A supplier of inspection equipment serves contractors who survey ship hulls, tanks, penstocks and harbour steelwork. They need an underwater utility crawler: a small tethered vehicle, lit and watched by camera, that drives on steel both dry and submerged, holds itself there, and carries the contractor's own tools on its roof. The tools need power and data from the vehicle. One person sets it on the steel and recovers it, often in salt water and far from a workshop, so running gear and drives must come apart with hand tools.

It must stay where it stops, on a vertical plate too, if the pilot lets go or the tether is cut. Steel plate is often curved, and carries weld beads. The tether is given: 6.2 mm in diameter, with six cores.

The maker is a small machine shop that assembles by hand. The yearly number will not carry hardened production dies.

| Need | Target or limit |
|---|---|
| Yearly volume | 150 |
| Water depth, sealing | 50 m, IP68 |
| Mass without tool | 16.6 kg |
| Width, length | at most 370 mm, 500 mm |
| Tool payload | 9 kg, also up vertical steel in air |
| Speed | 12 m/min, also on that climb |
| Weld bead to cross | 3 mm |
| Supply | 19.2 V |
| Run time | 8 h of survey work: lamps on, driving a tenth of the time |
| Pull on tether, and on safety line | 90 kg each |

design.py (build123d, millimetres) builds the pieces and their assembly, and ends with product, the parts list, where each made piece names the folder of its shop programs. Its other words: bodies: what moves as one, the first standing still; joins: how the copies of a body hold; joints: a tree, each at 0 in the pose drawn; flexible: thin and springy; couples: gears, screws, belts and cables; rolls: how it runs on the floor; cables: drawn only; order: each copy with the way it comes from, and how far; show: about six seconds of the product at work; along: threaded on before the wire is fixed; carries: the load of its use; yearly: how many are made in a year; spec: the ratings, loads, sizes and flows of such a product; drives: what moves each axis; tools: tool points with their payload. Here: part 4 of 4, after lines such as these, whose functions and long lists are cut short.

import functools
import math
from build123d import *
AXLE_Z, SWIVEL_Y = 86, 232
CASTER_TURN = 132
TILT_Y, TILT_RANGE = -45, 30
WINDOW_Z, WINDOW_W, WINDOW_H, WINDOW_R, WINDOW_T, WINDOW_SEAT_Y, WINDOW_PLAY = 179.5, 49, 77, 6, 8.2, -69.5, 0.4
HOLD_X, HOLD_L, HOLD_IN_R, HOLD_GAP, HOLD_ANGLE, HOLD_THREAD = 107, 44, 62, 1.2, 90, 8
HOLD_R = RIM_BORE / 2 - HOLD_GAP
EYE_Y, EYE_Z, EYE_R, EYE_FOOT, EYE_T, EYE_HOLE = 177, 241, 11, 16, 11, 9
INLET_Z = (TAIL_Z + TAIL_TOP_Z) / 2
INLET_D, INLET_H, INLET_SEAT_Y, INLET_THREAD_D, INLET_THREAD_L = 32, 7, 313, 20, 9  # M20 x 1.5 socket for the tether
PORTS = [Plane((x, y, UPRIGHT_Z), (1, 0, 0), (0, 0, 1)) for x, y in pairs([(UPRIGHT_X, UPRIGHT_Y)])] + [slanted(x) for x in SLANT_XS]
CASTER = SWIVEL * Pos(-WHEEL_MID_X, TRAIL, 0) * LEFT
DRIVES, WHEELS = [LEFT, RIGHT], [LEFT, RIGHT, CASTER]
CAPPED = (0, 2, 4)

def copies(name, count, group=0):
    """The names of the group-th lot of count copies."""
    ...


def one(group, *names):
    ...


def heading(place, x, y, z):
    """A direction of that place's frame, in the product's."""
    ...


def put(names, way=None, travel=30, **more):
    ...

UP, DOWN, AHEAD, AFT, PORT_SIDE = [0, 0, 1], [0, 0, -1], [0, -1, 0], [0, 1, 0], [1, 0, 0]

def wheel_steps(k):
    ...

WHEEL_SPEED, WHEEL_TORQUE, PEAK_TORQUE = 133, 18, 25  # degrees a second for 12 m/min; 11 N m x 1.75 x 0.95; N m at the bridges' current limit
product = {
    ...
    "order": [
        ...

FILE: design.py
        *[{"group": f"port {k + 1}", "steps": [put(name), put(one(k, "Connector seal"), heading(PORTS[k].location, 0, 0, -1), 15)]} for k, name in enumerate(copies("Connector", 5) + ["Relief valve-1"])],
        {"group": "tail", "steps": [put("Rear hull-1"), put(one(0, "Lower bearing inner ring", "Lower bearing outer ring"), DOWN, 20),
                                    put(one(0, "Upper bearing inner ring", "Upper bearing outer ring"), UP, 15), put("Leak probe-2", AHEAD, 85), put("Tether socket-1", AFT, 15), put("Tail bracket-1", UP, 30),
                                    put(copies("Bracket screw", 2), AHEAD, 15), put("Anode-1", path=[[0, -5.6, 0], [0, 0, 40]]), put("Grommet-1", path=[[0, -6.5, 0], [0, 0, 40]]),
                                    *[put(f"@port {k + 1}", heading(port.location, 0, 0, 1), 15) for k, port in enumerate(PORTS)]]},
        # The leads of the front hull are plugged in before the tray goes home; the harness plug goes in from above, with the rear hull held 60 mm off.
        put("@tail", AFT, 60), put(copies("Hull screw", 2), AFT, 22), put(copies("Lug washer", 2), AFT, 5), put(copies("Lug screw", 2), AFT, 27),
        *wheel_steps(0), *wheel_steps(1),
        {"group": "caster shaft", "steps": [put("Fixed shaft-3"), put("Shaft dowel-3", heading(CASTER, 0, 0, 1), 25)]},
        {"group": "caster hub", "steps": [put("Caster hub-1"), put("Wear sleeve-3", heading(CASTER, 0, 0, 1), 40), put("@caster shaft", heading(CASTER, 0, 0, 1), 30)]},
        {"group": "caster", "steps": [put("Caster arm-1"), put("Swivel pin-1", UP, 10), put("Hub dowel-1", heading(CASTER, 0, 0, 1), 10), put("@caster hub", heading(CASTER, 0, 0, 1), 20),
                                      put(copies("Hub screw", 4), heading(CASTER, 0, 0, 1), 45)]},

        put("@caster", DOWN, 40), put("Swivel washer-1", UP, 15), put("Swivel bolt-1", UP, 50), *wheel_steps(2),
        *[put(f"Connector cap-{n + 1}", heading(PORTS[k].location, 0, 0, 1), 10) for n, k in enumerate(CAPPED)], put("Valve guard-1", heading(PORTS[5].location, 0, 0, 1), 10),
        put("Tether plug-1", heading(PORTS[3].location, 0, 0, 1), 10), put("Tail cover-1", UP, 30), put(copies("Tail screw", 4), UP, 15),
        *[put(one(k, name), heading(DRIVES[k], 0, 0, 1), 25) for k in range(2) for name in ("Bridle spacer", "Bridle washer", "Bridle screw")],
    ],
    "show": [
        {"light": True, "move": {"caster swivel": -CASTER_TURN, "left wheel": 60, "right wheel": 60}, "seconds": 1},
        {"move": {"left wheel": 420, "right wheel": 420, "caster wheel": 360, "camera tilt": TILT_RANGE}, "seconds": 2.7, "steady": True},
        {"move": {"left wheel": 600, "right wheel": 600, "caster wheel": 540, "camera tilt": -TILT_RANGE}, "seconds": 1.4, "steady": True},
        {"move": {"camera tilt": 0}, "seconds": 0.9},
    ],
    "spec": {"grams": 16600, "size": [330, None, None], "volts": 19.2, "ip": 68, "run_hours": 8,
             "loads": [{"joint": "left wheel", "newton_metres": WHEEL_TORQUE},
                       {"on": "Holding magnet-1", "newtons": 470, "way": DOWN, "at": [HOLD_X + HOLD_L / 2, 0, AXLE_Z - HOLD_R]},  # on steel, with the tread squeezed
                       {"on": "Window-1", "newtons": 1200, "way": AFT, "at": [0, WINDOW_SEAT_Y - WINDOW_T, WINDOW_Z]},  # water at 50 m
                       {"on": "Rear hull-1", "newtons": 883, "way": UP, "at": [0, EYE_Y, EYE_Z]},  # 90 kg on the safety line
                       {"on": "Rear hull-1", "newtons": 883, "way": AFT, "at": [0, INLET_SEAT_Y, INLET_Z]}]},  # 90 kg on the tether
}
